We make model aircraft, and our dealers ask for a small quadcopter that is raced by the picture from its nose camera.
Please design a 260 mm class racing quadcopter with four tilting rotors, complete except for radio and goggles.

1. Volume: 2,000 a year. Works cost at most 150 US dollars with battery.
2. Size: fits a case of 400 x 400 x 155 mm inside, propellers and antenna on.
3. Mass: at most 650 g ready to fly, without action camera.
4. Lift: at full throttle at least three times the flying weight, action camera aboard.
5. Tilt: rotors level, or leaning forward by up to at least 8 degrees. Pilots change it between heats, and match all four without measuring.
6. Payload: one action camera of up to 120 g and 62 x 45 x 25 mm. The cover may stay off for it.
7. Nose camera: 26 mm square case with M2 side holes. It looks from level to at least 15 degrees up, and rotor shake must not spoil the picture.
8. Battery: three cells, 11.1 V, 1300 mAh, 70 x 33 x 22 mm, XT60 plug. Changed without tools.
9. Trade spares must fit: 6 inch propellers on M5 studs; motors with M3 holes in pairs 16 and 19 mm apart; boards with M3 holes on a 30.5 mm square.
10. Rough use: a flat landing at 20 g does no damage, and a knock of 50 g does not shift the tilt. Air 0 to 40 °C, damp grass.
11. Marshals can tell at least six craft apart by colour from behind. Motors stop when the radio signal is lost, and a low battery is heard.
12. We have a small machine and moulding shop. We cannot cut carbon fibre, and tooling money is short, so left and right should share tools.

**Design reasoning**

**What the limits come to**

The heaviest craft allowed is 0.65 + 0.12 = 0.77 kg. Three times its weight over four rotors is 3 x 0.77 x 9.81 / 4 = 5.7 N, so each rotor must give 6 N.

In a 20 g landing with the action camera, about 0.5 kg hangs between the four corners: 0.5 x 196 / 4 = 25 N an arm. In a 50 g knock, a motor and rotor of 37 g, centred about 35 mm above the tilt axis, twist it by 0.037 x 490 x 0.035 = 0.63 N m.

**Layout: four choices**

| Choice | Alternative | Why it loses | Taken |
|---|---|---|---|
| Rotor pattern | Square, 185 x 185 | Blade tips come within 16.3 mm of the centre line, which leaves the cover 5.5 mm less on each side | 174 long, 196 wide: 21.8 mm |
| Tilt drive | A servo at each rotor | Four servos of 9 g and their cost, for a setting changed between heats | Set by hand |
| Tilt axle | One turning tube across each end | The front tube would run through the nose camera's cradle; the rear one lies 15 mm behind the deck | A short pivot at each motor |
| Arm joint | Hub under the boards | The 20 mm hub lifts everything above it: 157 mm high, over the case's 155 | Hub ahead of the boards |

The diagonal is √(174² + 196²) = 262 mm. The discs clear each other by 21.6 mm lengthwise.

Four arms lie in two planes that fall outward at 17 degrees from the hub, to pivots 20 mm above the ground. Two side plates tie their ends together and are the skids. The rear arms pay for the forward hub: 148 mm long, against 77 in front.

**Arms and plates without carbon**

Aluminium tube is stiffer, but after a crash it stays bent and leaves a rotor askew. Phenolic laminate springs back or breaks, insulates under the boards, and is cheap to rout.

The rear arm governs. From the hub's mouth to the side plate is 129 mm, so 25 N gives 3,225 N mm. On a 10 x 1 mm tube (58 mm³) that is 56 MPa, with no help from the side plates; the tube maker's bending strength has to be set against it. An 8 x 1 mm tube would see 94 MPa. The price is flex: at 7 GPa the tip moves 25 x 123³ / (3 x 7,000 x 290) = 8 mm.

**Steps less than a millimetre apart**

The motor's axis crosses the tilt axis, so thrust does not turn the mount. The steps are 0, 5 and 10 degrees. At the index radius of 9.3 mm, 5 degrees is only 0.8 mm, so 2.5 mm holes for one screw position would run into each other. Instead the mount has three threaded inserts and the side plate three staggered holes; one pair lines up at each step. An M2 shoulder screw locks it, and an M3 screw through an outer cap squeezes ring, plate and elbow together. A lug in an arc slot ends the travel at -1 and 11 degrees.

The knock puts 0.63 / 0.0093 = 68 N on the index screw, or 38 MPa on its 1.8 mm² core, even if the clamp gives no friction; bolt steel of class 8.8 yields in shear at about 370 MPa.

**Six newtons from each rotor**

Pushing 6 N through a 152.4 mm disc takes 70 W ideally. At an assumed efficiency of 0.55 that is 127 W, or 0.068 N m at about 18,000 rpm.

| | Needed | Given |
|---|---|---|
| Torque, burst | 0.068 N m | 9.55 / 2300 x 20 A = 0.083 N m; the throttle cap leaves 15 A, or 0.062 N m |
| Torque, steady | 0.02 N m in a hover | 0.05 N m at 12 A |
| Speed | 18,000 rpm | 25,500 rpm unloaded on 11.1 V |

A 2204 outrunner of 2300 rpm/V therefore drives the propeller directly. Two 683 bearings carry its 3 mm shaft. Thrust passes through clip, shim and lower bearing into a shoulder of the base. Studs are handed, so that drag tightens the nuts.

**Keeping two cameras still**

A hover turns the rotors at about 18,000 x √(1.42 / 6) = 8,800 rpm, or 146 Hz. The nose camera's cradle hangs on four hollow silicone dampers, meant to ring below 70 Hz. The camera pitches 0 to 20 degrees, held by friction under wave washers.

The action camera rides at a fixed 20 degrees on stiffer dampers, 10 mm high, which lift it over the front blades.

**Current, boards and leads**

Full thrust would draw about 66 A, so the flight controller caps the throttle at the battery plug's 60 A, or 15 A for each 20 A speed controller. The power hub lies at the bottom of the stack on 4 mm nylon spacers, and the flight controller 11 mm above it. Two speed controllers lie under the arm hub and two inside the tail frames. Three wires run along each arm to a keyed plug, then in a slack bow over the tilt axis.

Left to hang on its leads, the battery plug would be 4 mm above flat ground, and the rear arms flex 8 mm in the landing case. The hub's half is therefore tied flat under the lower deck, behind the colour switch's window. Plug, tie and leads stay 14 mm up, and the battery's half pulls off to the left by hand.

Bought parts include the wound stators, magnets, bearings, nose camera, radio units, antenna, battery, plugs and fasteners.

**What each piece is made of**

| Pieces | Material | Process and what it asks |
|---|---|---|
| Decks, side plates, tail frames, action camera plate | Phenolic laminate, 1.5 to 3 mm | Routed; rounded inner corners |
| Arms | Phenolic laminate tube | Sawn, drilled |
| Hub shells, elbows, motor mounts, propellers | PA6-GF30 | Injection moulded; draft, cored walls, 0.6 mm blade edges |
| Canopy | Polycarbonate | Vacuum formed and trimmed; flanks lean 3 degrees |
| Motor bases, bells | Aluminium 7075-T6 | Turned, milled |
| Caps, spinners | Aluminium 6061-T6 | Turned |
| Flux rings | Steel S235, nickel plated | Turned from tube |
| Shafts | Stainless steel 420 | Turned, hardened, ground |
| Cradle, ramp, antenna bracket | Aluminium 5052-H32 | Laser cut, bent |
| Dampers | Silicone | Pressed |
| Grip pads | EPDM | Die cut |
| Boards | FR4 | Placed, reflowed |

Cost settles two of these. One mount tool serves all four corners, 8,000 pieces a year, because its inserts and lug are symmetrical. The canopy, at 2,000, is formed over a plug, which costs far less than an injection mould.

**Bench order and the pilot's hands**

Elbows are bonded and pinned to the arms. The arms drop onto pegs in the lower hub; both side plates go on to line up the pivots, and only then is the hub screwed shut. Deck, boards and tail frames follow, then motors, upper deck and cameras. The battery plug's tie is threaded through the lower deck before the tail frames hide its holes. Propellers come last.

The canopy pulls off two ball studs by hand. A strap holds the battery, and its plug is the main switch. Tilt needs two hex keys. Changing an arm means opening the hub.

**Against the brief**

| Need | Verdict |
|---|---|
| Cost | Not costed, which must be done before tools are ordered; hand-set tilt, shared tools, laminate and the formed canopy serve it |
| Case | Met: 326 x 348 mm over the turning blades, 137 high, in 400 x 400 x 155 |
| Mass | Not yet shown: first estimate 520 g; the pieces add up to about 580 g of the 650 allowed, but the boards are drawn without their components, so a finished craft must be weighed |
| Lift | To be tested: the 21.8 N left by the throttle cap is 3.2 times the weight of 0.70 kg |
| Tilt | Range met: 0, 5 and 10 degrees, set by the holes. Matching open: play can leave a corner about 1 degree off, and two corners 1.8 degrees apart |
| Action camera | Carried with the canopy off; blade clearance, about 5 mm, to be tested |
| Nose camera | 20 degrees met; shake to be tested |
| Battery | Met: the pad and strap are drawn for 70 x 33 x 22 mm; canopy, strap and XT60 plug come off by hand |
| Trade spares | Met: M5 studs under 152.4 mm propellers, M3 motor holes 16 and 19 mm apart, M3 board holes on 30.5 mm |
| 20 g landing | To be tested; the battery plug and its leads keep 14 - 8 = 6 mm off the ground |
| 50 g knock | Index screw holds on paper, but within the pivot's play only the clamp's friction stops a shift; to be tested |
| 40 °C, damp grass | To be tested |
| Colours from behind | Not met: three light strings give seven colours, but the light boards face sideways; they must face backward at the tail, where their place, bracket and leads have still to be worked out, clear of the antenna and the aerials |
| Signal loss, alarm | To be tested: receiver and controller are meant to cut the throttle; the hub has a buzzer |
| Shop and tools | Met: no carbon, and left and right share every mould but the propellers' |

Weak spots to mend or measure before release:
- Speed controller heat is the largest doubt. Each one carries 15 A in bursts inside a heat-shrink sleeve; measure it under the propellers' wash before release.
- Full thrust is for bursts: the steady torque gives about 4.4 N.
- The throttle cap of 60 A in all leaves 24 x 60 / 66 = 21.8 N: three times the weight of a craft up to 0.74 kg, but not of the 0.77 kg allowed. Without the action camera it must therefore stay under 0.62 kg, or take a bigger plug and a higher cap.
- The motor rail has no fuse, since a blown one would drop the craft. A dead short drops the craft anyway, so the hub's battery lead needs a fuse that opens only then; its place and its rating, which must pass the bursts of 60 A, have to be worked out.
- Pivot play of 0.15 mm can put a rotor 0.9 degrees off, and tightening the cap does not centre it. The elbow needs closer fits in the side plate and the mount's ring.
- The strap's hold on the battery in a crash is untested.

The model below has neither the backward lights nor the fuse nor the closer pivot fits, and each of them holds up its release.

design.py (build123d, millimetres) builds the pieces and their assembly, and ends with product, the parts list, where each made piece names the folder of its shop programs. Its other words: bodies: what moves as one, the first standing still; joins: how the copies of a body hold; joints: a tree, each at 0 in the pose drawn; holds_by: the pair that keeps a setting, or hand, or load; stops: copies that meet at the end of a range; cables: drawn only; order: each copy with the way it comes from, and how far; show: about six seconds of the product at work; yearly: how many are made in a year; spec: the ratings, loads, sizes and flows of such a product; drives: what moves each axis; tools: tool points with their payload; balances: it walks, flies, swims or balances. Part 1 of 3:

FILE: design.py
"""Sphinx, a 260 mm racing quadcopter with four tilting rotors. X is forward, Y left, Z up."""
import functools
from math import acos, atan, cos, degrees, hypot, pi, radians, sin, tan, tanh

from build123d import *


WHEELBASE = 174
TRACK = 196  # a diagonal of the 260 class; the blades clear the canopy by 5 at full tilt
PIVOT_Z = 20
KNEE_Y = 78  # where an arm's axis meets its tilt axis
DIHEDRAL = 17
FRONT, REAR, RIGHT, LEFT = 1, -1, -1, 1
CORNERS = [(FRONT, RIGHT), (FRONT, LEFT), (REAR, RIGHT), (REAR, LEFT)]
SWEEP = {FRONT: 18, REAR: 62}
ARM_D = 10
ARM_WALL = 1
ARM_LENGTH = {FRONT: 77, REAR: 148}  # the inner ends lie in the hub
PIN_D, PIN_AT = 2, 10  # a spring pin through elbow and arm, measured from the knee
PEG_HOLE, PEG_PLAY, PEG_AT = 3, 0.05, 5  # a peg of the lower hub clocks each arm, measured from its inner end

# ---- Holes and tools
M2_CLEAR, M3_CLEAR, HEAD_CLEAR = 2.2, 3.2, 5.8
DRAFT = 1
PLATE_T, DECK_T, SHEET_T = 1.5, 2, 1.5

# ---- Side plate: corners as (x, z, radius)
SIDE_T = 3
SIDE_OUTLINE = [(-96.3, 0, 2), (-87, 0, 3), (-58, 15.2, 70), (-5, 19.6, 350), (70, 9.8, 14), (76.5, 0, 1.5), (87.5, 0, 5),
                (106.2, 6, 19), (106.2, 49, 19), (64, 31, 3), (0, 39.5, 700), (-62.5, 43, 4), (-72.5, 36.2, 3), (-112.4, 36.2, 8.5)]
SIDE_WINDOW = [(-68, 30, 1.6), (-64.3, 22.4, 1.6), (-10, 26.5, 600), (60, 19.5, 1.1), (56, 23.2, 3), (-25, 35, 350), (-62, 33.7, 3)]

# ---- Tilt pivot. Angles run from straight up toward the nose
TILT_STEPS = (0, 5, 10)
PIVOT_D, PIVOT_PLAY = 10, 0.1
RING_PLAY = 0.2  # the spigot steps down where the moulded ring turns on it
INDEX_R, INDEX_ANGLES = 9.3, (180, 140, 220)  # one threaded insert of the mount for each step of tilt
INDEX_INSERT, INDEX_DEPTH = (3, 4), 6  # diameter and length; its hole
INDEX_HOLE, INDEX_PLAY, INDEX_SHOULDER, INDEX_L = 2.5, 0.02, 2.8, 6  # the index screw's shoulder fits reamed holes of the side plate
LUG_R, LUG_W, LUG_H, LUG_ARC, LUG_SLOT = 10, 2.4, 2.5, 15, 3  # end stop: a lug in an arc slot
TILT_RANGE = (TILT_STEPS[0] - 1, TILT_STEPS[-1] + 1)  # the stops lie a degree past the outer steps
RING_D = 24.6
RING_W, NECK_T = 8, 5.2
RING_POCKETS, POCKET_DEPTH = [(8.6, 3.2, -108, -38), (7.4, 2, -10, 10), (8.6, 3.2, 38, 108)], 5.5  # radius, width and angles
NECK_W, NECK_BLEND = 15, 8
NECK_WINDOW = (9, 5)
PLATFORM_D, PLATFORM_T, PLATFORM_Z, PLATFORM_DRAFT = 27.6, 3, 24.5, 0.6
CLIP_RECESS = (8, 2.2)
CAP_D, CAP_TOP_D, CAP_H, CAP_RIM = 17, 8.5, 4.5, 0.8
CAP_PILOT, CAP_BORE, CAP_SEAT = 1, 6, 1.5
SIDE_Y = TRACK / 2 - RING_W / 2 - SIDE_T  # the side plate's inner face

# ---- Elbow, measured outward from the knee
ELBOW_D, ELBOW_SOCKET, ELBOW_GLUE, ELBOW_CORE = 14, 20, 0.2, 8
ELBOW_NECK_D, ELBOW_FLANGE_D, ELBOW_FLANGE_T = 9, 14, 1.6
ELBOW_RIBS, ELBOW_RIB_W, ELBOW_RIB_PLAY = 4, 1.2, 0.05  # they centre the arm in the drafted socket
ELBOW_POCKET, ELBOW_POCKET_AT, ELBOW_WEB = (5.4, 3), 8.5, 2
CLAMP_GAP = 0.6  # the spigot ends short of the cap, so that the screw squeezes the ring
INSERT_D, INSERT_L, INSERT_THREAD = 4.6, 9.5, 7
ELBOW_FLANGE = SIDE_Y - KNEE_Y
ELBOW_END = ELBOW_FLANGE + SIDE_T + RING_W - CAP_PILOT - CLAMP_GAP

# ---- Motor 2204, heights above its mounting face
MOTOR_HOLES = [(16 / 2, 45), (19 / 2, 135), (16 / 2, 225), (19 / 2, 315)]  # standard 16 x 19 M3 motor pattern
BASE_FOOT_D, BASE_D, BASE_H, BASE_RIM = 23, 27.2, 4.5, 0.7
BASE_WINDOW, WINDOW_R = (6.2, 12.6, 5.4, 4), 1.4  # inner and outer radius, spoke and count; corner
STATOR_SEAT_D, BOSS_D, BOSS_TOP, STATOR_GLUE = 11, 9, 12.3, 0.03
BEARING_BORE, BEARING_D, BEARING_W = 3, 7, 3  # 683ZZ
RACE_D, RACE_BALL_D, RACE_PLAY = 5, 1, 0.03
SEAT_D, SEAT_LEAD, BEARING_GAP_D = 6.99, 0.3, 6  # N7 seats
STATOR_D, STATOR_H, STATOR_Z, TEETH = 22, 4, 6.7, 12
MAGNETS, MAGNET_H, MAGNET_ARC, AIR_GAP = 14, 6.5, 20, 0.15
COMB_D, COMB_POCKET_D, COMB_PLAY, COMB_CORNER = 22.6, 26.1, 0.4, 0.55  # pockets in the bell space the magnets; the play is in degrees
FLUX_D, FLUX_Z = 27.2, 5.7
FLUX_BORE, FLUX_STEP_D, FLUX_TOP = 24.4, 26.27, 12  # the step is a press fit in the bell
BELL_D, BELL_Z, BELL_SHOULDER, BELL_BEVEL = 27.6, 10.5, 13.8, 0.7
BELL_SEAT_D, BELL_SEAT_Z, BELL_CEILING = 26.2, 12.1, 12.8
BELL_WINDOW = (4.8, 11.2, 2.4, 6)
PROP_SEAT_D, PROP_Z, STUD_D, STUD_PITCH, STUD_PLAIN, STUD_TOP = 9.2, 18.5, 5, 0.8, 3.5, 30  # M5 propeller stud
STUD_ROOT = 0.4
SHAFT_D, SHAFT_PRESS, SHAFT_END, SHAFT_TOP = 3, 0.02, -1.9, 16.8  # pressed into the bell as far as its collar
JOURNAL_PLAY = 0.01  # the ground journal slides through both bearings by hand
SHAFT_PILOT, SHAFT_FLOOR = 2.9, 17.5  # the shaft's hole ends under the stud
COLLAR_D, SHIM_T = 4.3, 0.2
CLIP_GROOVE_D, CLIP_GROOVE_W, CLIP_D, CLIP_T = 2.3, 0.65, 6, 0.6  # DIN 6799
EDGE = 0.3

# ---- Propeller 6 x 4 and spinner
PROP_D, PROP_PITCH, PROP_HUB_D, PROP_HUB_H, PROP_BORE = 152.4, 101.6, 10.5, 6.5, 5.1
PROP_LEAD = 0.5  # the bore's chamfer clears the stud's root
BLADE_STEEPEST, BLADE_CAMBER, BLADE_NOSE = 38, 0.045, 4  # the camber is a share of the chord; how fast the round nose swells
BLADE_EDGE = 0.6  # the thinnest trailing edge that the filled nylon fills
# Radius, chord, thickness, trailing edge and rise of the aerofoil sections
BLADE = [(3.5, 6.4, 4.4, 2, 0), (12, 8.4, 2.7, 0.8, 0.2), (21, 11.2, 1.9, BLADE_EDGE, 0.5), (30, 13.8, 1.6, BLADE_EDGE, 0.6), (39, 14.6, 1.45, BLADE_EDGE, 0.7),
         (48, 13.6, 1.35, BLADE_EDGE, 0.9), (57, 11.4, 1.25, BLADE_EDGE, 1.1), (65, 8.6, 1.15, BLADE_EDGE, 1.3), (71, 6, 1.1, BLADE_EDGE, 1.4), (PROP_D / 2, 2.6, 1, BLADE_EDGE, 1.5)]
PROP_ANGLE = {FRONT: -4, REAR: -21}
SPINNER_D, SPINNER_H, SPINNER_NOSE_R, SPINNER_FLANK_R = 10, 11, 1.8, 30
SPINNER_GROOVE_Z, SPINNER_GROOVE_W, SPINNER_GROOVE_D = 2, 0.5, 9
SPINNER_THREAD, TOMMY_HOLE, TOMMY_Z = 6, 1.6, 7  # a cross hole takes the pin that tightens it

# ---- Decks, half outlines as (x, y, radius)
DECK_Z, DECK_GAP = 23.5, 28
DECK_TOP = DECK_Z + DECK_T
UPPER_Z = DECK_TOP + DECK_GAP
UPPER_TOP = UPPER_Z + PLATE_T
LOWER_DECK = [(-72, 15.5, 5), (-27, 15.5, 3), (-22, 19.5, 3), (10, 19.5, 6), (25, 33.5, 6), (36, 33.5, 8), (62, 25.5, 8), (80, 18.5, 4), (83, 11, 3), (109, 11, 4)]
UPPER_DECK = [(-79, 11, 3), (-66, 15.5, 6), (-28, 16.5, 3), (-25, 19, 1.5), (-21, 19, 1.5), (-20, 16.5, 1.2), (-2, 16.5, 1.2), (-1, 19, 1.5), (8, 19, 4), (27.5, 15.5, 3)]
LEAD_TIE, LEAD_TIE_AT, LEAD_EAR = (19.6, 10.7), (-3.2, -20.8), 3.4  # the tie that takes the pull off the battery leads: span and height; its ear's margin
LOWER_WINDOW = (12, 10)
REAR_POST_X, TAIL_POST_X, NOSE_POST_X, NOSE_POST, POST_D = -26, -67, 82.5, 42, 5

# ---- Tail frame: corners as (x, z, radius)
TAIL_Y = 11  # inner face
TAIL_FOOT = (-66.3, -29)
TAIL_OUTLINE = [(-79.5, UPPER_Z, 0.8), (TAIL_FOOT[0], DECK_TOP, 0), (TAIL_FOOT[1], DECK_TOP, 0), (TAIL_FOOT[1], 39.5, 4), (-44.5, UPPER_Z, 2)]
TAIL_WINDOW = [(-73, 50.5, 1.2), (-66.5, 39.5, 1.2), (-37, 39.5, 1.2), (-49.5, 50.5, 1.2)]
TAB_W, TAB_RELIEF, TAB_PLAY = 5, 1.1, 0.1
TOP_TABS, FOOT_TABS = (-57,), (-59, -36)  # the standoffs before and behind them draw both decks onto the frames

# ---- Hub: two shells that clamp the four arms
HUB_WALL, HUB_FLANGE, HUB_SLIT, HUB_BOSS_D, HUB_PILOT, PIN_DRAFT = 2, 2.2, 0.4, 6.4, 2.3, 0.6
HUB_TOP, HUB_WASHER_T = 45.5, 0.5
HUB_POST = (23, 11.8)  # a bolt through deck and hub into a standoff
HUB_FEET = [(30, 28.5), (75, 15)]  # screws through the deck into the upper shell
HUB_CLAMPS = [(44, 21.5), (58, 19.5)]  # screws that shut the hub before it goes on the deck
HUB_BOLTS = [HUB_POST, *HUB_FEET, *HUB_CLAMPS]
HUB_OUTLINE = [(28, 4, 2), (19, 8, 3), (17.2, 15.3, 1), (26.3, 33.4, 2), (33, 33.4, 3), (46, 25.6, 6), (56, 24.4, 6), (61, 27.4, 3), (80.5, 20.8, 3), (79, 11, 3), (72, 6, 3)]

# ---- Canopy: its lines as corners (x, value, half length of the blend)
CANOPY_WALL, CANOPY_FOOT, CANOPY_DRAFT = 0.8, 24, 3
CANOPY_RIDGE = [(-90, 75, 0), (-79.5, 75, 2), (-73.5, 82, 4), (-12.5, 102.7, 18), (23, 102.7, 17), (59, 79, 10), (78, 69.8, 3), (90, 69.8, 4), (110, 62, 8), (119, 55, 0)]
CANOPY_HALF_WIDTH = [(-90, 13, 0), (-20, 31, 25), (30, 37, 10), (49, 26.5, 9), (107, 19.5, 7), (119, 10, 0)]
CANOPY_FULLNESS = [(-90, 5, 0), (-52, 8, 12), (-10, 3, 20), (50, 3.5, 10), (70, 2.7, 10), (100, 3.6, 10), (119, 2.8, 0)]  # 2 is an ellipse; square behind, for packs up to 75 x 35 x 26
CANOPY_BELT = (55, 6, 1)  # height, width and depth of the step along the flank
CANOPY_BLISTERS = [(7, 37, 22, 16, 4.5), (68, 33, 18, 17, 4.5)]  # over the arms: x, z, half length, height, depth
CANOPY_TRIM = [(-88, 110, 0), (-88, 71.5, 0), (-84, 71.5, 5.5), (-78, 62.3, 4), (-50.5, 62, 6), (-38, 47.5, 12), (-23, 42.7, 10), (-11.5, 35.5, 1.5), (-6.5, 44, 8), (10.5, 44.5, 6),
               (14, 37.7, 6), (39, 37.2, 40), (56.5, 34.3, 3), (69.5, 45, 11), (87, 28, 5), (114, 28, 3), (114, 47, 10), (105, 66, 0), (105, 110, 0)]
USB_NOTCH, USB_NOTCH_TOP = (14, 20, 5.5), 51  # in the left flank, for the flight controller's plug: width, height and corner
GROMMET_D, GROMMET_HOLE, GROMMET_BORE, GROMMET_LIP = 8, 5, 3, 1
GROMMET_H = 2 * GROMMET_LIP + CANOPY_WALL
BALL_D, BALL_FLANGE_T, BALL_THREAD = 4, 0.5, 3.5  # the grommets push over two ball studs
TAIL_STUD_X = -83

# ---- Dampers, flight camera and action camera plate
DAMPER_D, DAMPER_NECK, DAMPER_LIP = 7, 4.4, 1.2
DAMPER_GAP, DAMPER_WALL = 6, 0.6
ACTION_GAP, ACTION_BORE = 10, 2.4  # the action camera's dampers are stiffer, and lift it over the front blades
CAMERA_X, CAMERA_Z, CAMERA_TILT = 97, 41.5, 20
CAMERA_W, CAMERA_BACK, CAMERA_FRONT, CAMERA_LOCK_R = 26, 6, 7, 7  # 26 mm case, M2 side holes, M12 lens
LENS_D, LENS_END, CAMERA_THREAD = 13, 21, 5
CAMERA_DAMPERS = (13, 11)
CRADLE_L, CRADLE_EAR_R, CRADLE_SLOT, WAVE_WASHER_T = 23, 5, 2.6, 0.5
CRADLE_Z = DECK_Z - DAMPER_GAP - SHEET_T
ACTION_ANGLE = 20
RAMP_X, RAMP_FOOT, RAMP_L, RAMP_W, RAMP_CORNER = 30.5, 11, 28, 32, 3
STOP_X, STOP_W, STOP_H, STOP_RELIEF, BUMPER_H = 24, 14, 15, 1.5, 11  # the ramp's tongue stops the battery, through a block of foam
ACTION_DAMPERS, ACTION_CENTRE = (15, 24), 15
ACTION_PLATE, ACTION_NOTCH = (25, 32, 5), (16, 2)  # length, width and corner; width and depth of the strap's notches
ACTION_PAD_T, ACTION_PAD_ARM = 2, 8  # a cross of rubber between the dampers' tips, and higher than they
USB_PLUG = (10.6, 7, 16)

# ---- Antenna, transmitter and their bracket
ANTENNA_X, ANTENNA_TOP, DOME_D, DOME_RIM_Z, DOME_FLOOR_Z, DOME_NECK_Z = -96, 137, 41, 123, 115, 109.5
DOME_BAND, DOME_SEAM, DOME_FLARE, DOME_DRAINS = 3, 0.5, 5.5, (12, 4, 1.5)  # the drain holes: radius, count and diameter
STEM_D, SLEEVE_TOP = 3.8, 88.5
SMA_Z, SMA_D, SMA_HOLE, SMA_AF = 64, 6.35, 6.5, 8  # RP-SMA, 1/4-36
MAST_X, MAST_T, MAST_W, MAST_FOOT, MAST_TOP, MAST_REACH = -75, 1.5, 12, 21, 72.7, 13
MAST_BOLTS, MAST_CORNER, CLINCH_HOLE = (TAIL_POST_X, -59), 4, 4.2
VTX = (18, 18, 7)  # video transmitter

# ---- The receiver's two aerials, in a V under the tail
AERIAL_AT, AERIAL_ANGLE, AERIAL_HOLE_X = (-1, 8), 45, -54  # the mouth of a socket, from the holder's screw
AERIAL_TUBE, AERIAL_SOCKET, AERIAL_WEB = (3, 2, 48), (5, 10), 2  # diameter, bore and length; diameter and length

# ---- Boards and battery
STACK_X, STACK_HOLES, STACK_BOARD, STACK_CORNER, BOARD_T = -2, 30.5, 36, 2.5, 1.6  # standard 30.5 mm stack
STACK_SPACERS = (4, 11)
POWER_Z = DECK_TOP + STACK_SPACERS[0]
FLIGHT_Z = POWER_Z + BOARD_T + STACK_SPACERS[1]
ESC, ESC_T, ESC_FRONT, ESC_REAR = (34, 15, 1), 1.2, (45, 8.1), (-48, 33.5)  # length, width and corner
ESC_TAPE, ESC_TAPE_X, TAPE_T = (24, 12), -1, 1
ESC_TAPE_T = {FRONT: TAPE_T, REAR: 2}  # the rear controllers stand clear of the lights' nuts
ESC_PARTS, SLEEVE_L, SLEEVE_WALL, SLEEVE_GRIP = 1.2, 36, 0.25, 0.1  # the parts' height on either face; heat-shrink sleeve
LIGHT, LIGHT_T, LIGHT_GAP, LIGHT_HOLES, LIGHT_AT = (37, 9, 2), 1, 1, 31, (-49, 33.5)
RECEIVER, RECEIVER_X = (15, 20, 5), -38
BATTERY, BATTERY_X = (70, 33, 22), -14
PAD, PAD_T = (66, 28, 3), 1  # length, width and corner
UNDERLAY_T, UNDERLAY_HOLE, UNDERLAY_HOLE_X = 2, 7, REAR_POST_X - BATTERY_X  # a screw's head lies in the hole, and the pad keeps it from the battery
STRAP_X, STRAP_W, STRAP_T = -11, 15, 1
XT60, XT60_PINS = (15.8, 8.2, 12), 7.2
XT60_AT = (-40, 5, DECK_Z - XT60[1] / 2)  # the mating face; the hub's half lies flat under the lower deck, behind the colour switch
TIE_W, TIE_T = 2.5, 0.9
MR30, MR30_PINS, MR30_AT = (13.2, 5.2, 10), 3.5, 34  # a motor's plug; its mating face from the knee
PLUG_TIE_AT, WIRE_TIE_AT, WIRE_SIDE = 38, 60, {FRONT: 115, REAR: 15}  # from the knee; degrees round the arm, from its top toward the nose

# ---- Wire pads and plugs, each on its own board
ESC_PAD_X, ESC_LANE, LIGHT_PAD_X, LIGHT_PAD_PITCH = 14.4, 4.6, 11, 2
HUB_PAD_X, HUB_PADS = 15.2, {FRONT: (-6.4, -2.2, 2.2, 6.4), REAR: (-8.2, -4, 4, 8.2)}
BATTERY_PADS, WIRE_HOLE = [(-6.4, -14.6), (4, -14.6)], 1.6  # minus, plus
HUB_POLES = {FRONT: "-+-+", REAR: "+-+-"}  # from right to left
# Along the hub's left edge: x and face. 5 V is on top and battery voltage underneath, and no two kinds have the same number of ways
HUB_PLUGS = {"controller": (-6.4, 1), "camera": (2.1, 1), "action camera": (8.5, 1), "transmitter": (-7.9, -1), "right light": (0.5, -1), "left light": (8.4, -1)}
PLUG_EDGE, MOTOR_PLUGS, RECEIVER_PLUG_X, HUB_PLUG_X = 14.6, {FRONT: 3.2, REAR: 7.6}, -6.5, 3.5
FLAT_PLUG_H, FLAT_PLUG_L = 1.5, 2.6  # JST SH
BATTERY_WIRE, POWER_WIRE, MOTOR_WIRE, LEAD, THROTTLE_LEAD, SIGNAL_WIRE, COAX = 3.2, 2, 1.6, 1.2, 1, 0.8, 1.1  # silicone wire of 14, 18 and 20 AWG; signal leads

BOTTOM = (Align.CENTER, Align.CENTER, Align.MIN)
TOP = (Align.CENTER, Align.CENTER, Align.MAX)


# ================================================================ Shared geometry

def outline(corners):
    """A face from corners (x, y, radius)."""
    with BuildSketch(mode=Mode.PRIVATE) as sketch:
        with BuildLine():
            FilletPolyline(*[c[:2] for c in corners], radius=[c[2] for c in corners], close=True)
        make_face()
    face = sketch.sketch.face()
    return face if face.normal_at().Z > 0 else -face


def both_sides(half):
    """Points of one side, followed by their mirror images."""
    return [*half, *[(p[0], -p[1], *p[2:]) for p in reversed(half)]]


def clock(radius, angle):
    """A point at an angle from straight up toward the nose."""
    return radius * sin(radians(angle)), radius * cos(radians(angle))


def turned(*profile):
    """A solid of revolution about Z from points (radius, height)."""
    with BuildPart(mode=Mode.PRIVATE) as body:
        with BuildSketch(Plane.XZ):
            Polygon(*profile, align=None)
        revolve(axis=Axis.Z)
    return body.part


def knee(end, side):
    return Vector(end * WHEELBASE / 2, side * KNEE_Y, PIVOT_Z)


def arm_way(end, side):
    """From the knee toward the hub."""
    sweep, rise = radians(SWEEP[end]), radians(DIHEDRAL)
    return Vector(-end * sin(sweep), -side * cos(sweep) * cos(rise), cos(sweep) * sin(rise))


def arm_plane(end, side, along=0):
    """Across an arm: z toward the hub, x level, y upward."""
    way = arm_way(end, side)
    return Plane(knee(end, side) + way * along, x_dir=Vector(0, 0, 1).cross(way), z_dir=way)


def arm_place(end, side):
    """An arm's own axes: z toward the hub, x along the pin through its elbow."""
    way = arm_way(end, side)
    return Plane(knee(end, side), x_dir=way.cross(Vector(0, side, 0)), z_dir=way)


def roof_z(y):
    """Height of the two planes in which the arms lie."""
    return PIVOT_Z + (KNEE_Y - abs(y)) * tan(radians(DIHEDRAL))


def vents(inner, outer, spoke, count):
    """Openings between the spokes of a motor's base or bell."""
    with BuildSketch(mode=Mode.PRIVATE) as sketch:
        Circle(outer)
        Circle(inner, mode=Mode.SUBTRACT)
        with PolarLocations(outer / 2 + 1, count, start_angle=180 / count):
            Rectangle(outer, spoke, mode=Mode.SUBTRACT)
        fillet(sketch.vertices(), WINDOW_R)
    return sketch.sketch


# ================================================================ Frame

PIVOTS = [(end * WHEELBASE / 2, PIVOT_Z) for end in (FRONT, REAR)]
INDEX_HOLES = [clock(INDEX_R, angle + tilt) for angle, tilt in zip(INDEX_ANGLES, TILT_STEPS)]
STACK_BOLTS = [(STACK_X + i * STACK_HOLES / 2, j * STACK_HOLES / 2) for i in (-1, 1) for j in (-1, 1)]
CAMERA_FEET = [(CAMERA_X + i * CAMERA_DAMPERS[0] / 2, j * CAMERA_DAMPERS[1] / 2) for i in (-1, 1) for j in (-1, 1)]
DECK_POSTS = both_sides([HUB_POST])


def arc_slot(radius, start, end, width, pin):
    """A slot in which a pin stops at two angles."""
    spare = degrees((width - pin) / 2 / radius)
    with BuildSketch(mode=Mode.PRIVATE) as sketch:
        SlotArc(Edge.make_three_point_arc(*[clock(radius, a) for a in (start + spare, (start + end) / 2, end - spare)]), width)
    return sketch.sketch


def make_side_plate():
    with BuildPart() as plate:
        with BuildSketch():
            add(outline(SIDE_OUTLINE))
            add(outline(SIDE_WINDOW), mode=Mode.SUBTRACT)
            with Locations(*PIVOTS):
                Circle(PIVOT_D / 2, mode=Mode.SUBTRACT)
                add(arc_slot(LUG_R, TILT_RANGE[0] - LUG_ARC, TILT_RANGE[1] + LUG_ARC, LUG_SLOT, LUG_W), mode=Mode.SUBTRACT)
                with Locations(*INDEX_HOLES):
                    Circle(INDEX_HOLE / 2, mode=Mode.SUBTRACT)
        extrude(amount=SIDE_T)
    return plate.part


def peg_holes(end):
    """In an arm's own axes: the hole that points down on the right, and the one that does on the left."""
    return [Plane((0, 0, ARM_LENGTH[end] - PEG_AT), z_dir=arm_place(end, side).to_local_coords(knee(end, side) - (0, 0, 1))) for side in (RIGHT, LEFT)]


def make_arm(end):
    with BuildPart() as arm:
        with BuildSketch():
            Circle(ARM_D / 2)
            Circle(ARM_D / 2 - ARM_WALL, mode=Mode.SUBTRACT)
        extrude(amount=ARM_LENGTH[end])
        with Locations(Plane.YZ.shift_origin((0, 0, PIN_AT))):
            Cylinder(PIN_D / 2, 2 * ARM_D, mode=Mode.SUBTRACT)
        with Locations(*peg_holes(end)):
            Cylinder(PEG_HOLE / 2, ARM_D, align=BOTTOM, mode=Mode.SUBTRACT)
    return arm.part


def make_front_arm():
    return make_arm(FRONT)


def make_rear_arm():
    return make_arm(REAR)


def elbow_pivot(end):
    """The pivot's plane in an elbow, whose socket lies along X."""
    bend = acos(abs(arm_way(end, RIGHT).Y))
    return Plane((0, 0, 0), x_dir=(0, 0, 1), z_dir=(-cos(bend), sin(bend), 0))


def elbow_socket():
    """The room for the arm and its glue, along Z."""
    bore, rib = (ARM_D + ELBOW_GLUE) / 2, (ARM_D + ELBOW_RIB_PLAY) / 2
    mouth = bore + ELBOW_SOCKET * tan(radians(PIN_DRAFT))
    with BuildPart(mode=Mode.PRIVATE) as one_rib:
        with BuildSketch(Plane.XZ):
            Polygon((rib, 0), (mouth + 0.2, 0), (mouth + 0.2, ELBOW_SOCKET - 1), (rib, ELBOW_SOCKET - 2.5), align=None)
        extrude(amount=ELBOW_RIB_W / 2, both=True)
    with BuildPart(mode=Mode.PRIVATE) as socket:
        add(turned((0, -ELBOW_CORE / 2), (ELBOW_CORE / 4, -ELBOW_CORE / 2), (ELBOW_CORE / 2, 0), (bore, 0), (mouth, ELBOW_SOCKET - 0.5), (mouth + 0.5, ELBOW_SOCKET), (0, ELBOW_SOCKET)))
        with PolarLocations(0, ELBOW_RIBS, start_angle=180 / ELBOW_RIBS):
            add(one_rib.part, mode=Mode.SUBTRACT)
    return socket.part


def make_elbow(end):
    seat, spigot, flange, neck = (PIVOT_D - PIVOT_PLAY) / 2, (PIVOT_D - RING_PLAY) / 2, ELBOW_FLANGE_D / 2, ELBOW_NECK_D / 2
    with BuildPart() as elbow:
        with BuildSketch():
            with BuildLine():
                ball = CenterArc((0, 0), ELBOW_D / 2, 180, -90)
                Polyline(ball @ 1, (ELBOW_SOCKET - 0.3, ELBOW_D / 2), (ELBOW_SOCKET, ELBOW_D / 2 - 0.3), (ELBOW_SOCKET, 0), ball @ 0)
            make_face()
        revolve(axis=Axis.X)
        with Locations(elbow_pivot(end)):
            add(turned((0, 0), (neck, 0), (neck, ELBOW_FLANGE - 4), (flange, ELBOW_FLANGE - ELBOW_FLANGE_T), (flange, ELBOW_FLANGE),
                       (seat, ELBOW_FLANGE), (seat, ELBOW_FLANGE + SIDE_T - EDGE), (spigot, ELBOW_FLANGE + SIDE_T), (spigot, ELBOW_END - 0.5), (spigot - 0.5, ELBOW_END), (0, ELBOW_END)))
        # The neck is cored from both sides, down to a web
        for way in (1, -1):
            with BuildSketch(Plane(elbow_pivot(end).offset(ELBOW_POCKET_AT).origin, x_dir=elbow_pivot(end).z_dir, z_dir=(0, 0, way)).offset(ELBOW_WEB / 2)):
                RectangleRounded(*ELBOW_POCKET, 0.8)
            extrude(amount=ELBOW_D / 2, taper=-DRAFT, mode=Mode.SUBTRACT)
        with Locations(elbow_pivot(end).offset(ELBOW_END)):
            add(insert_outside(), mode=Mode.SUBTRACT)
        with Locations(Plane.YZ):
            add(elbow_socket(), mode=Mode.SUBTRACT)
        with Locations((PIN_AT, 0, 0)):
            Hole(PIN_D / 2)
    return elbow.part


def insert_outside():
    """The knurled insert, with the waist that anchors it."""
    radius = INSERT_D / 2
    return turned((0, 0), (radius, 0), (radius, -3), (radius - 0.4, -3.4), (radius - 0.4, -5), (radius, -5.4), (radius, -INSERT_L), (0, -INSERT_L))


def make_front_elbow():
    return make_elbow(FRONT)


def make_rear_elbow():
    return make_elbow(REAR)


def under_roof(offset, depth):
    """A layer whose top lies at an offset from the arms' planes."""
    edge = [(y, roof_z(y) + offset) for y in (-60, 0, 60)]
    with BuildPart(mode=Mode.PRIVATE) as layer:
        with BuildSketch(Plane.YZ.offset(-20)):
            Polygon(*[(y, z - depth) for y, z in edge], *reversed(edge), align=None)
        extrude(amount=140)
    return layer.part


def trough(end, side, radius, way):
    """Half an arm's bed, upward (way 1) or downward (-1); its flanks and its inner end open toward the slit."""
    inner = arm_plane(end, side, ARM_LENGTH[end])
    level = Vector(inner.z_dir.X, inner.z_dir.Y, 0).normalized()
    stop = inner.origin - inner.y_dir * ARM_D / 2 + level * (radius - ARM_D / 2 + 0.4 * (way > 0))
    with BuildPart(mode=Mode.PRIVATE) as bed:
        with BuildSketch(inner.offset(8)):
            with BuildLine():
                crown = ThreePointArc((-radius, 0), (0, way * radius), (radius, 0))
                Polyline(crown @ 1, (radius + 0.2, -way * 3.5), (-radius - 0.2, -way * 3.5), crown @ 0)
            make_face()
        extrude(amount=75, dir=-inner.z_dir)
        split(bisect_by=Plane(stop, z_dir=level + Vector(0, 0, way * tan(radians(2 * DRAFT)))), keep=Keep.BOTTOM)
    return bed.part


def hub_side(way):
    """All that lies above (way 1) or below (-1) the slit."""
    return under_roof(HUB_SLIT / 2 + 40, 40) if way > 0 else under_roof(-HUB_SLIT / 2, 40)


def hub_holes(way):
    """The screws' holes, which widen toward the slit."""
    face_z, depth = HUB_TOP if way > 0 else DECK_TOP, 20
    with BuildPart(mode=Mode.PRIVATE) as holes:
        for bolt in HUB_BOLTS:
            radius = (HUB_PILOT if way > 0 and bolt != HUB_POST else M3_CLEAR) / 2
            with Locations(*[(x, y, face_z) for x, y in both_sides([bolt])]):
                Cone(radius, radius + depth * tan(radians(PIN_DRAFT)), depth, align=BOTTOM, rotation=(90 + 90 * way, 0, 0))
    return holes.part


def make_hub_shell(way):
    face_z = HUB_TOP if way > 0 else DECK_TOP
    with BuildPart() as shell:
        add(under_roof(way * (HUB_SLIT + HUB_FLANGE) / 2 + HUB_FLANGE / 2, HUB_FLANGE))
        add([trough(end, side, ARM_D / 2 + HUB_WALL, way) for end, side in CORNERS])
        with BuildSketch(Plane.XY.offset(roof_z(0) - 5 + way * 14)):
            add(outline(both_sides(HUB_OUTLINE)))
        extrude(amount=-way * 28, taper=-DRAFT, mode=Mode.INTERSECT)
        with Locations(*[(x, y, face_z) for x, y in both_sides(HUB_BOLTS)]):
            Cone(HUB_BOSS_D / 2, HUB_BOSS_D / 2 + 20 * tan(radians(DRAFT)), 20, align=BOTTOM, rotation=(90 + 90 * way, 0, 0))
        add(hub_side(way), mode=Mode.INTERSECT)
        add([trough(end, side, ARM_D / 2, way) for end, side in CORNERS], mode=Mode.SUBTRACT)
        add(hub_holes(way), mode=Mode.SUBTRACT)
        if way < 0:
            peg, tip = (PEG_HOLE - PEG_PLAY) / 2, ARM_WALL + 0.6 - ARM_D / 2
            with Locations(*[arm_plane(end, side, ARM_LENGTH[end] - PEG_AT).origin for end, side in CORNERS]):
                add(turned((0, tip - 2.8), (peg, tip - 2.8), (peg, tip - EDGE), (peg - EDGE, tip), (0, tip)))
    return shell.part


def make_lower_hub():
    return make_hub_shell(-1)


def make_upper_hub():
    return make_hub_shell(1)


def tab_slots(tabs):
    with BuildSketch(mode=Mode.PRIVATE) as sketch:
        with Locations(*both_sides([(x, TAIL_Y + PLATE_T / 2) for x in tabs])):
            SlotCenterToCenter(TAB_W - 4 * TAB_PLAY, PLATE_T + TAB_PLAY)
    return sketch.sketch


def make_lower_deck():
    with BuildPart() as deck:
        with BuildSketch() as plan:
            add(outline(both_sides(LOWER_DECK)))
            with Locations(LEAD_TIE_AT):
                SlotCenterToCenter(LEAD_TIE[0], 2 * LEAD_EAR)
                with GridLocations(LEAD_TIE[0], 0, 2, 1):
                    Circle(M3_CLEAR / 2, mode=Mode.SUBTRACT)
            fillet(plan.vertices().filter_by(lambda v: abs(v.Y + LOWER_DECK[2][1]) < 0.01 and abs(v.X - LEAD_TIE_AT[0]) < LEAD_TIE[0] / 2 + LEAD_EAR), 1.2)
            with Locations(*DECK_POSTS, *both_sides(HUB_FEET), *STACK_BOLTS, *[(x, 0) for x in (TAIL_POST_X, AERIAL_HOLE_X, REAR_POST_X, NOSE_POST_X)]):
                Circle(M3_CLEAR / 2, mode=Mode.SUBTRACT)
            with Locations(*both_sides(HUB_CLAMPS)):
                Circle(HEAD_CLEAR / 2, mode=Mode.SUBTRACT)
            with Locations(*CAMERA_FEET):
                Circle(DAMPER_NECK / 2, mode=Mode.SUBTRACT)
            with Locations((STACK_X, 0)):
                RectangleRounded(*LOWER_WINDOW, 3, mode=Mode.SUBTRACT)  # reaches the colour switch
            with Locations((XT60_AT[0], 0)):
                with GridLocations(XT60[0] + TIE_T, 0, 2, 1):
                    Circle(M3_CLEAR / 2, mode=Mode.SUBTRACT)  # for the tie round the hub's plug
            add(tab_slots(FOOT_TABS), mode=Mode.SUBTRACT)
        extrude(amount=DECK_T)
    return deck.part


def make_upper_deck():
    with BuildPart() as deck:
        with BuildSketch():
            add(outline(both_sides(UPPER_DECK)))
            with Locations(*DECK_POSTS, (REAR_POST_X, 0), *[(x, 0) for x in MAST_BOLTS]):
                Circle(M3_CLEAR / 2, mode=Mode.SUBTRACT)
            add(tab_slots(TOP_TABS), mode=Mode.SUBTRACT)
        extrude(amount=PLATE_T)
    return deck.part


LIGHT_SCREWS = [(LIGHT_AT[0] + i * LIGHT_HOLES / 2, LIGHT_AT[1]) for i in (-1, 1)]


def make_tail_frame():
    with BuildPart() as frame:
        with BuildSketch():
            add(outline(TAIL_OUTLINE))
            add(outline(TAIL_WINDOW), mode=Mode.SUBTRACT)
            for tabs, z, rise in ((TOP_TABS, UPPER_Z, PLATE_T), (FOOT_TABS, DECK_TOP, -DECK_T)):
                with Locations(*[(x, z + rise / 2) for x in tabs]):
                    Rectangle(TAB_W, abs(rise))
                with Locations(*[(x + i * (TAB_W / 2 + TAB_RELIEF), z) for x in tabs for i in (-1, 1)]):
                    Circle(TAB_RELIEF, mode=Mode.SUBTRACT)  # relief for the cutter at the tab's root
            with Locations(*LIGHT_SCREWS):
                Circle(M2_CLEAR / 2, mode=Mode.SUBTRACT)
        extrude(amount=PLATE_T)
    return frame.part


# ================================================================ Tilting mount

MOTOR_BOLTS = [(r * cos(radians(a)), r * sin(radians(a))) for r, a in MOTOR_HOLES]


def make_motor_mount():
    """The ring's axis is Y, and its face toward +Y bears on the side plate."""
    radius, half, under = RING_D / 2, RING_W / 2, PLATFORM_Z - PLATFORM_T
    lean, taper = half * tan(radians(DRAFT)), POCKET_DEPTH * tan(radians(DRAFT))
    inboard = Plane.XZ.offset(-half)
    with BuildPart() as mount:
        with BuildSketch(Plane.XZ) as neck:
            Circle(radius - 0.3)
            Rectangle(NECK_W, under + 1, align=(Align.CENTER, Align.MIN))
            fillet(neck.vertices().filter_by(lambda v: abs(abs(v.X) - NECK_W / 2) < 0.01 and v.Y < radius), NECK_BLEND)
            with Locations((0, radius + NECK_WINDOW[1] / 2)):
                RectangleRounded(*NECK_WINDOW, 1.2, mode=Mode.SUBTRACT)
        extrude(amount=NECK_T / 2, both=True)
        with Locations(Plane.XZ):
            add(turned((0, -half), (radius - lean, -half), (radius, 0), (radius - lean, half - 0.5), (radius - lean - 0.5, half), (0, half)))
            add(turned((0, -half), (PIVOT_D / 2 + 0.4, -half), (PIVOT_D / 2, 0.4 - half), (PIVOT_D / 2, half), (0, half)), mode=Mode.SUBTRACT)
        # Cored from the inboard side, round the lug and the inserts
        for middle, width, start, end in RING_POCKETS:
            for level, size in ((0, width), (POCKET_DEPTH, width - 2 * taper)):
                with BuildSketch(inboard.offset(level)):
                    add(arc_slot(middle, start, end, size, size))
            loft(mode=Mode.SUBTRACT)
        with BuildSketch(inboard):
            with Locations(*[clock(INDEX_R, a) for a in INDEX_ANGLES]):
                Circle(INDEX_INSERT[0] / 2)
        extrude(amount=INDEX_DEPTH, mode=Mode.SUBTRACT)
        with BuildSketch(inboard):
            add(arc_slot(LUG_R, -LUG_ARC, LUG_ARC, LUG_W, LUG_W))
        extrude(amount=-LUG_H)
        add(platform())
        with Locations((0, 0, PLATFORM_Z)):
            Cone(CLIP_RECESS[0] / 2 - 0.2, CLIP_RECESS[0] / 2, CLIP_RECESS[1], align=TOP, mode=Mode.SUBTRACT)
            with Locations(*MOTOR_BOLTS):
                Cylinder(M3_CLEAR / 2, PLATFORM_T, align=TOP, mode=Mode.SUBTRACT)
    return mount.part


def platform():
    """The motor's seat; its underside is drafted to both sides."""
    under, rise = PLATFORM_Z - PLATFORM_T, PLATFORM_D * tan(radians(PLATFORM_DRAFT))
    with BuildPart(mode=Mode.PRIVATE) as disc:
        with BuildSketch(Plane.YZ):
            Polygon((0, under), (PLATFORM_D, under + rise), (PLATFORM_D, PLATFORM_Z), (-PLATFORM_D, PLATFORM_Z), (-PLATFORM_D, under + rise), align=None)
        extrude(amount=PLATFORM_D, both=True)
        Cylinder(PLATFORM_D / 2, 2 * PLATFORM_Z, align=BOTTOM, mode=Mode.INTERSECT)
    return disc.part


def make_cap():
    pilot = (PIVOT_D - PIVOT_PLAY) / 2
    with BuildPart() as cap:
        add(turned((0, -CAP_PILOT), (pilot - EDGE, -CAP_PILOT), (pilot, EDGE - CAP_PILOT), (pilot, 0), (CAP_D / 2, 0), (CAP_D / 2, CAP_RIM), (CAP_TOP_D / 2, CAP_H), (0, CAP_H)))
        with Locations((0, 0, CAP_H)):
            CounterBoreHole(M3_CLEAR / 2, CAP_BORE / 2, CAP_H - CAP_SEAT)
    return cap.part


# ================================================================ Motor; all its pieces have their origin on the mounting face

def make_motor_base():
    boss, seat, gap = (BOSS_D - STATOR_GLUE) / 2, SEAT_D / 2, BEARING_GAP_D / 2
    with BuildPart() as base:
        add(turned((seat + SEAT_LEAD, 0), (BASE_FOOT_D / 2, 0), (BASE_D / 2, BASE_H - BASE_RIM), (BASE_D / 2, BASE_H), (STATOR_SEAT_D / 2, BASE_H), (STATOR_SEAT_D / 2, STATOR_Z),
                   (boss, STATOR_Z), (boss, BOSS_TOP - EDGE), (boss - EDGE, BOSS_TOP), (seat + SEAT_LEAD, BOSS_TOP), (seat, BOSS_TOP - SEAT_LEAD), (seat, BOSS_TOP - BEARING_W),
                   (gap, BOSS_TOP - BEARING_W), (gap, BEARING_W), (seat, BEARING_W), (seat, SEAT_LEAD)))
        with BuildSketch():
            add(vents(*BASE_WINDOW))
            with Locations(*MOTOR_BOLTS):
                Circle(3 / 2)  # M3
        extrude(amount=BASE_H, mode=Mode.SUBTRACT)
    return base.part


def comb_pocket(outer=COMB_POCKET_D / 2):
    """Takes the end of one magnet, and is open toward the stator."""
    half = (MAGNET_ARC + COMB_PLAY) / 2
    with BuildSketch(mode=Mode.PRIVATE) as sketch:
        Circle(outer)
        Circle(COMB_D / 2 - 1, mode=Mode.SUBTRACT)
        Polygon((0, 0), clock(BELL_D, 90 + half), clock(BELL_D, 90 - half), align=None, mode=Mode.INTERSECT)
        fillet(sketch.vertices().filter_by(lambda v: abs(v.Y) > 1), COMB_CORNER)
    return sketch.sketch


def make_bell():
    rim, stud, bore, pilot = BELL_D / 2, STUD_D / 2, SHAFT_D / 2, SHAFT_PILOT / 2
    with BuildPart() as bell:
        add(turned((0, SHAFT_FLOOR), (pilot, SHAFT_FLOOR), (pilot, SHAFT_FLOOR - 0.5), (bore, SHAFT_FLOOR - 0.5), (bore, BELL_CEILING + EDGE), (bore + EDGE, BELL_CEILING),
                   (COMB_D / 2, BELL_CEILING), (COMB_D / 2, BELL_SEAT_Z), (BELL_SEAT_D / 2, BELL_SEAT_Z), (BELL_SEAT_D / 2, BELL_Z), (rim, BELL_Z), (rim, BELL_SHOULDER),
                   (rim - BELL_BEVEL, BELL_SHOULDER + BELL_BEVEL), (rim - 2 * BELL_BEVEL, BELL_SHOULDER + BELL_BEVEL), (PROP_SEAT_D / 2, PROP_Z), (stud, PROP_Z), (stud, STUD_TOP - 0.6),
                   (stud - 0.6, STUD_TOP), (0, STUD_TOP)))
        fillet(bell.edges().filter_by(GeomType.CIRCLE).filter_by(lambda e: abs(e.radius - stud) < 0.01).sort_by(Axis.Z)[0], STUD_ROOT)
        with BuildSketch(Plane.XY.offset(BELL_CEILING)):
            add(vents(*BELL_WINDOW))
        extrude(amount=PROP_Z - BELL_CEILING, mode=Mode.SUBTRACT)
        with BuildSketch(Plane.XY.offset(BELL_SEAT_Z)):
            with PolarLocations(0, MAGNETS):
                add(comb_pocket())
        extrude(amount=BELL_CEILING - BELL_SEAT_Z, mode=Mode.SUBTRACT)
    return bell.part


def make_flux_ring():
    bore, step = FLUX_BORE / 2, FLUX_STEP_D / 2
    with BuildPart() as ring:
        add(turned((bore, FLUX_Z), (FLUX_D / 2, FLUX_Z), (FLUX_D / 2, BELL_Z), (step, BELL_Z), (step, FLUX_TOP - EDGE), (step - EDGE / 2, FLUX_TOP), (bore, FLUX_TOP)))
    return ring.part


def make_shaft():
    """The collar stops the bell and stands on the upper bearing, so that the clip's groove alone sets the end float."""
    radius, seat, collar, top, low = (BEARING_BORE - JOURNAL_PLAY) / 2, (SHAFT_D + SHAFT_PRESS) / 2, COLLAR_D / 2, -SHIM_T, -SHIM_T - CLIP_GROOVE_W
    with BuildPart() as shaft:
        add(turned((0, SHAFT_END), (radius - EDGE, SHAFT_END), (radius, SHAFT_END + EDGE), (radius, low), (CLIP_GROOVE_D / 2, low), (CLIP_GROOVE_D / 2, top), (radius, top),
                   (radius, BOSS_TOP), (collar, BOSS_TOP), (collar, BELL_CEILING), (seat, BELL_CEILING), (seat, SHAFT_TOP - EDGE), (seat - EDGE, SHAFT_TOP), (0, SHAFT_TOP)))
    return shaft.part


def stator_teeth():
    with BuildSketch(mode=Mode.PRIVATE) as sketch:
        Circle(STATOR_D / 2)
        Circle(STATOR_D / 2 - 0.8, mode=Mode.SUBTRACT)
        with PolarLocations(STATOR_D / 2, TEETH, start_angle=180 / TEETH):
            Rectangle(3, 1.5, mode=Mode.SUBTRACT)
        with PolarLocations(8, TEETH):
            Rectangle(5, 1.5)
        Circle(6)
        Circle(BOSS_D / 2, mode=Mode.SUBTRACT)
    return sketch.sketch


def make_stator():
    with BuildPart() as stator:
        with BuildSketch(Plane.XY.offset(STATOR_Z)):
            add(stator_teeth())
        extrude(amount=STATOR_H)
    return stator.part


def make_winding():
    with BuildPart() as coil:
        with BuildSketch(Plane.YZ.offset(6.4)):
            RectangleRounded(3.1, STATOR_H + 2.6, 1.2)
            Rectangle(1.5, STATOR_H, mode=Mode.SUBTRACT)
        extrude(amount=3.5)
    with BuildPart() as winding:
        with Locations((0, 0, STATOR_Z + STATOR_H / 2)):
            with PolarLocations(0, TEETH):
                add(coil.part)
        add(turned((6.8, STATOR_Z - 1.7), (8, STATOR_Z - 1.7), (8, STATOR_Z - 0.8), (6.8, STATOR_Z - 0.8)))  # the wires from coil to coil
    return winding.part


def make_magnet():
    inner, outer, low = STATOR_D / 2 + AIR_GAP, FLUX_BORE / 2 - 0.02, BELL_CEILING - MAGNET_H
    with BuildPart() as magnet:
        with BuildSketch(Plane.XZ):
            with Locations((inner, low)):
                Rectangle(outer - inner, MAGNET_H, align=Align.MIN)
        revolve(axis=Axis.Z, revolution_arc=MAGNET_ARC)
    return magnet.part


# ================================================================ Propeller and spinner

def blade_slope(radius):
    """Rise of the chord across the blade: the helix of the pitch, level where it leaves the hub."""
    return 0 if radius < PROP_HUB_D / 2 else min(PROP_PITCH / (2 * pi * radius), tan(radians(BLADE_STEEPEST)))


def blade_plane(radius, rise):
    return Plane.YZ.offset(radius).shift_origin((radius, 0, PROP_HUB_H / 2 + rise))


def aerofoil(hand, chord, thick, edge, slope):
    """Points from the trailing edge over the back, round the nose and along the face."""
    points = []
    for run in (1 - k / 8 for k in range(17)):
        aft = run ** 2
        across = (0.5 - aft) * chord / hypot(1, slope)
        camber = 4 * BLADE_CAMBER * chord * aft * (1 - aft) if slope else 0
        skin = tanh(BLADE_NOSE * run) * (thick - (thick - edge) * aft ** 4) / 2
        points.append((hand * across, slope * across + (camber + skin) * hypot(1, slope)))
    return points


def make_blade(hand):
    """hand 1 lifts when it turns anticlockwise, seen from above."""
    with BuildPart(mode=Mode.PRIVATE) as blade:
        for radius, chord, thick, edge, rise in BLADE:
            points = aerofoil(hand, chord, thick, edge, blade_slope(radius))
            with BuildSketch(blade_plane(radius, rise)):
                with BuildLine():
                    add(Edge.make_spline([Vector(p) for p in points], parameters=list(range(len(points)))))
                    Line(points[-1], points[0])
                make_face()
        loft()
    return blade.part


def make_propeller(hand):
    radius, lean = PROP_HUB_D / 2, PROP_HUB_H / 2 * tan(radians(DRAFT))
    with BuildPart() as propeller:
        add(turned((0, 0), (radius - lean, 0), (radius, PROP_HUB_H / 2), (radius - lean, PROP_HUB_H), (0, PROP_HUB_H)))
        with PolarLocations(0, 2):
            add(make_blade(hand))
        Hole(PROP_BORE / 2)
        Cone(PROP_BORE / 2 + PROP_LEAD, PROP_BORE / 2, PROP_LEAD, align=BOTTOM, mode=Mode.SUBTRACT)
    return propeller.part


def make_propeller_ccw():
    return make_propeller(1)


def make_propeller_cw():
    return make_propeller(-1)


def spinner_flank():
    """The ogive, from the base to the tip."""
    with BuildLine(mode=Mode.PRIVATE) as line:
        nose = CenterArc((0, SPINNER_H - SPINNER_NOSE_R), SPINNER_NOSE_R, 30, 60)
        RadiusArc((SPINNER_D / 2, 0), nose @ 0, -SPINNER_FLANK_R)
    return line.wire()


def make_spinner():
    core = (STUD_D - STUD_PITCH) / 2
    with BuildPart() as spinner:
        with BuildSketch(Plane.XZ):
            with BuildLine():
                add(spinner_flank())
                Polyline((0, SPINNER_H), (0, SPINNER_THREAD + 2.6), (core, SPINNER_THREAD + 1.3), (core, SPINNER_THREAD), (STUD_D / 2, SPINNER_THREAD), (STUD_D / 2, 0), (SPINNER_D / 2, 0))
            make_face()
            with Locations((SPINNER_GROOVE_D / 2, SPINNER_GROOVE_Z)):
                Rectangle(SPINNER_D, SPINNER_GROOVE_W, align=Align.MIN, mode=Mode.SUBTRACT)
        revolve(axis=Axis.Z)
        with Locations(Plane.YZ.shift_origin((0, 0, TOMMY_Z))):
            Cylinder(TOMMY_HOLE / 2, SPINNER_D, mode=Mode.SUBTRACT)
    return spinner.part


# ================================================================ Canopy

def blend(t):
    t = min(max(t, 0), 1)
    return t * t * (3 - 2 * t)

def along_line(corners, x):
    """The value at x on straight runs between corners, each blended by a parabola."""
    slopes = [(b[1] - a[1]) / (b[0] - a[0]) for a, b in zip(corners, corners[1:])]
    ramp = lambda t, reach: max(t, 0) if abs(t) > reach else (t + reach) ** 2 / (4 * reach)
    bends = sum((after - before) * ramp(x - at, reach) for (at, _, reach), before, after in zip(corners[1:], slopes, slopes[1:]))
    return corners[0][1] + slopes[0] * (x - corners[0][0]) + bends


def canopy_point(x, turn):
    """The skin at x, from the foot (turn 0) to the ridge (90)."""
    top, half, full = (along_line(line, x) for line in (CANOPY_RIDGE, CANOPY_HALF_WIDTH, CANOPY_FULLNESS))
    across, up = cos(radians(turn)), sin(radians(turn))
    reach = (across ** full + up ** full) ** (-1 / full)
    z = CANOPY_FOOT + (top - CANOPY_FOOT) * up * reach
    half += CANOPY_BELT[2] * blend(0.5 + (CANOPY_BELT[0] - z) / CANOPY_BELT[1]) - (z - CANOPY_FOOT) * tan(radians(CANOPY_DRAFT))
    half += sum(depth * blend((1 - hypot((x - cx) / length, max(z - cz, 0) / height)) / 0.4) for cx, cz, length, height, depth in CANOPY_BLISTERS)
    return Vector(x, half * across * reach, z)


def canopy_section(x, wall):
    points = []
    for turn in (90 * k / 40 for k in range(41)):
        point = canopy_point(x, turn)
        along = canopy_point(x + 0.1, turn) - canopy_point(x - 0.1, turn)
        normal = (canopy_point(x, min(turn + 0.1, 90)) - canopy_point(x, max(turn - 0.1, 0))).cross(along).normalized()
        flat = Vector(0, normal.Y * (turn < 90), normal.Z * (turn > 0))
        points.append(point - flat * (wall / flat.length ** 2))
    points += [Vector(p.X, -p.Y, p.Z) for p in reversed(points[:-1])]
    return Wire([Edge.make_spline(points, parameters=list(range(len(points)))), Edge.make_line(points[-1], points[0])])


@functools.cache
def canopy_sections(wall):
    """Sections of the room inside the skin, less a wall."""
    first, last = CANOPY_RIDGE[0][0], CANOPY_RIDGE[-1][0]
    return [canopy_section(first + (last - first) * k / 70, wall) for k in range(71)]


def usb_notch():
    width, height, corner = USB_NOTCH
    left, right, low = STACK_X - width / 2, STACK_X + width / 2, USB_NOTCH_TOP - height
    return outline([(left, low, 0), (right, low, 0), (right, USB_NOTCH_TOP, corner), (left, USB_NOTCH_TOP, corner)])


def make_canopy():
    with BuildPart() as canopy:
        with BuildSketch(Plane.XZ):
            add(outline(CANOPY_TRIM))
        extrude(amount=50, both=True)
        add(Solid.make_loft(canopy_sections(0)), mode=Mode.INTERSECT)
        add(Solid.make_loft(canopy_sections(CANOPY_WALL)), mode=Mode.SUBTRACT)
        with BuildSketch(Plane.XZ):
            add(usb_notch())
        extrude(amount=-50, mode=Mode.SUBTRACT)
        with Locations((TAIL_STUD_X, 0), (NOSE_POST_X, 0)):
            Cylinder(GROMMET_HOLE / 2, 110, align=BOTTOM, mode=Mode.SUBTRACT)
    return canopy.part


# ================================================================ Brackets and dampers

def damper_end(way, gap, plate, bore):
    """From a damper's shoulder through the plate above (way 1) or below (-1), and round the lip to its bore."""
    neck, lip, behind = DAMPER_NECK / 2, DAMPER_D / 2 - 0.4, gap / 2 + plate
    return [(r, way * z) for r, z in ((lip, gap / 2), (neck, gap / 2), (neck, behind), (lip, behind), (lip, behind + 0.5), (neck - 0.1, behind + DAMPER_LIP), (bore / 2, behind + DAMPER_LIP))]


def make_damper():
    bore, belly, root = DAMPER_NECK / 2 - DAMPER_WALL, DAMPER_D / 2 - 0.4, DAMPER_GAP / 2 - DAMPER_WALL
    with BuildPart() as damper:
        with BuildSketch(Plane.XZ):
            with BuildLine():
                for way, plate in ((1, DECK_T), (-1, SHEET_T)):
                    end = damper_end(way, DAMPER_GAP, plate, 2 * bore)
                    Polyline((bore + DAMPER_WALL + 0.1, way * root), (end[0][0], way * root), *end, (bore, way * root))
                ThreePointArc((bore + DAMPER_WALL + 0.1, root), (belly, 0), (bore + DAMPER_WALL + 0.1, -root))
                ThreePointArc((bore, root), (belly - DAMPER_WALL, 0), (bore, -root))
            make_face()
        revolve(axis=Axis.Z)
    return damper.part


def make_action_damper():
    waist = DAMPER_D / 2
    with BuildPart() as damper:
        add(turned((waist, 0), *damper_end(1, ACTION_GAP, PLATE_T, ACTION_BORE), *reversed(damper_end(-1, ACTION_GAP, SHEET_T, ACTION_BORE))))
    return damper.part


def cradle_ear():
    """One side of the camera cradle, about the camera's pivot."""
    low = CRADLE_Z - CAMERA_Z
    with BuildSketch(mode=Mode.PRIVATE) as sketch:
        add(outline([(-CRADLE_L / 2, low, 0), (CRADLE_L / 2, low, 0), (CRADLE_L / 2, low + 11, 4), (CRADLE_EAR_R - 1, CRADLE_EAR_R, 4), (1 - CRADLE_EAR_R, CRADLE_EAR_R, 4), (-CRADLE_L / 2, low + 11, 4)]))
        Circle(M2_CLEAR / 2, mode=Mode.SUBTRACT)
        add(arc_slot(CAMERA_LOCK_R, 180 - CAMERA_TILT, 180, CRADLE_SLOT, 2), mode=Mode.SUBTRACT)
    return sketch.sketch


def bent(path, thickness, width, plane):
    """A strip of sheet along the middle line of its section, bent at a radius of one thickness."""
    with BuildPart(mode=Mode.PRIVATE) as strip:
        with BuildSketch(plane):
            with BuildLine() as middle:
                FilletPolyline(*path, radius=1.5 * thickness)
            trace(middle.wire(), line_width=thickness)
        extrude(amount=width / 2, both=True)
    return strip.part


def make_camera_cradle():
    side, low = (CAMERA_W + SHEET_T) / 2, CRADLE_Z - CAMERA_Z + SHEET_T / 2
    with BuildPart() as cradle:
        add(bent([(-side, 2 * CRADLE_EAR_R), (-side, low), (side, low), (side, 2 * CRADLE_EAR_R)], SHEET_T, CRADLE_L, Plane.YZ))
        with BuildSketch(Plane.XZ):
            add(cradle_ear())
        extrude(amount=CAMERA_W, both=True, mode=Mode.INTERSECT)
        with Locations((0, 0, low)):
            with GridLocations(*CAMERA_DAMPERS, 2, 2):
                Cylinder(DAMPER_NECK / 2, 2 * SHEET_T, mode=Mode.SUBTRACT)
    return cradle.part


RAMP = Pos(0, 0, SHEET_T / 2) * Rot(0, -ACTION_ANGLE, 0)  # the middle of the ramp's sheet, from its bend
STOP_ROOT = STOP_X + 2 * SHEET_T - RAMP_X  # where the tongue's bend begins


def make_action_ramp():
    with BuildPart() as ramp:
        add(bent([(-RAMP_FOOT, SHEET_T / 2), (0, SHEET_T / 2), (RAMP_L * cos(radians(ACTION_ANGLE)), SHEET_T / 2 + RAMP_L * sin(radians(ACTION_ANGLE)))], SHEET_T, RAMP_W, Plane.XZ))
        fillet(ramp.edges().filter_by(lambda e: abs(e.length - SHEET_T) < 0.01 and (e.center().X < 0.1 - RAMP_FOOT or e.center().X > RAMP_L / 2)), RAMP_CORNER)
        with Locations((STOP_ROOT, 0, 0)):
            Box(RAMP_FOOT, STOP_W + 2 * STOP_RELIEF, 4 * SHEET_T, align=(Align.MAX, Align.CENTER, Align.CENTER), mode=Mode.SUBTRACT)
        add(bent([(STOP_ROOT + SHEET_T, SHEET_T / 2), (STOP_ROOT - 1.5 * SHEET_T, SHEET_T / 2), (STOP_ROOT - 1.5 * SHEET_T, STOP_H)], SHEET_T, STOP_W, Plane.XZ))
        fillet(ramp.edges().filter_by(Axis.X).group_by(Axis.Z)[-1], RAMP_CORNER)
        with Locations(*[(x - RAMP_X, y, 0) for x, y in DECK_POSTS]):
            Cylinder(M3_CLEAR / 2, 4 * SHEET_T, mode=Mode.SUBTRACT)
        with Locations(RAMP * Pos(ACTION_CENTRE, 0, 0)):
            with GridLocations(*ACTION_DAMPERS, 2, 2):
                Cylinder(DAMPER_NECK / 2, 2 * SHEET_T, mode=Mode.SUBTRACT)
    return ramp.part


ACTION_WAIST = ACTION_PLATE[0] - 2 * ACTION_NOTCH[1]


def make_action_plate():
    with BuildPart() as plate:
        with BuildSketch() as plan:
            RectangleRounded(*ACTION_PLATE)
            with GridLocations(ACTION_PLATE[0], 0, 2, 1):
                RectangleRounded(2 * ACTION_NOTCH[1], ACTION_NOTCH[0], 1.2, mode=Mode.SUBTRACT)
            fillet(plan.vertices().filter_by(lambda v: abs(abs(v.X) - ACTION_PLATE[0] / 2) + abs(abs(v.Y) - ACTION_NOTCH[0] / 2) < 0.01), 0.6)
            with GridLocations(*ACTION_DAMPERS, 2, 2):
                Circle(DAMPER_NECK / 2, mode=Mode.SUBTRACT)
        extrude(amount=PLATE_T)
    return plate.part


def action_pad_corners():
    quarter = [(ACTION_WAIST / 2, ACTION_NOTCH[0] / 2), (ACTION_PAD_ARM / 2, ACTION_NOTCH[0] / 2), (ACTION_PAD_ARM / 2, ACTION_PLATE[1] / 2)]
    return both_sides([(x, y, 1.5) for x, y in (*quarter, *[(-x, y) for x, y in reversed(quarter)])])


def make_action_pad():
    with BuildPart() as pad:
        with BuildSketch():
            add(outline(action_pad_corners()))
        extrude(amount=ACTION_PAD_T)
    return pad.part
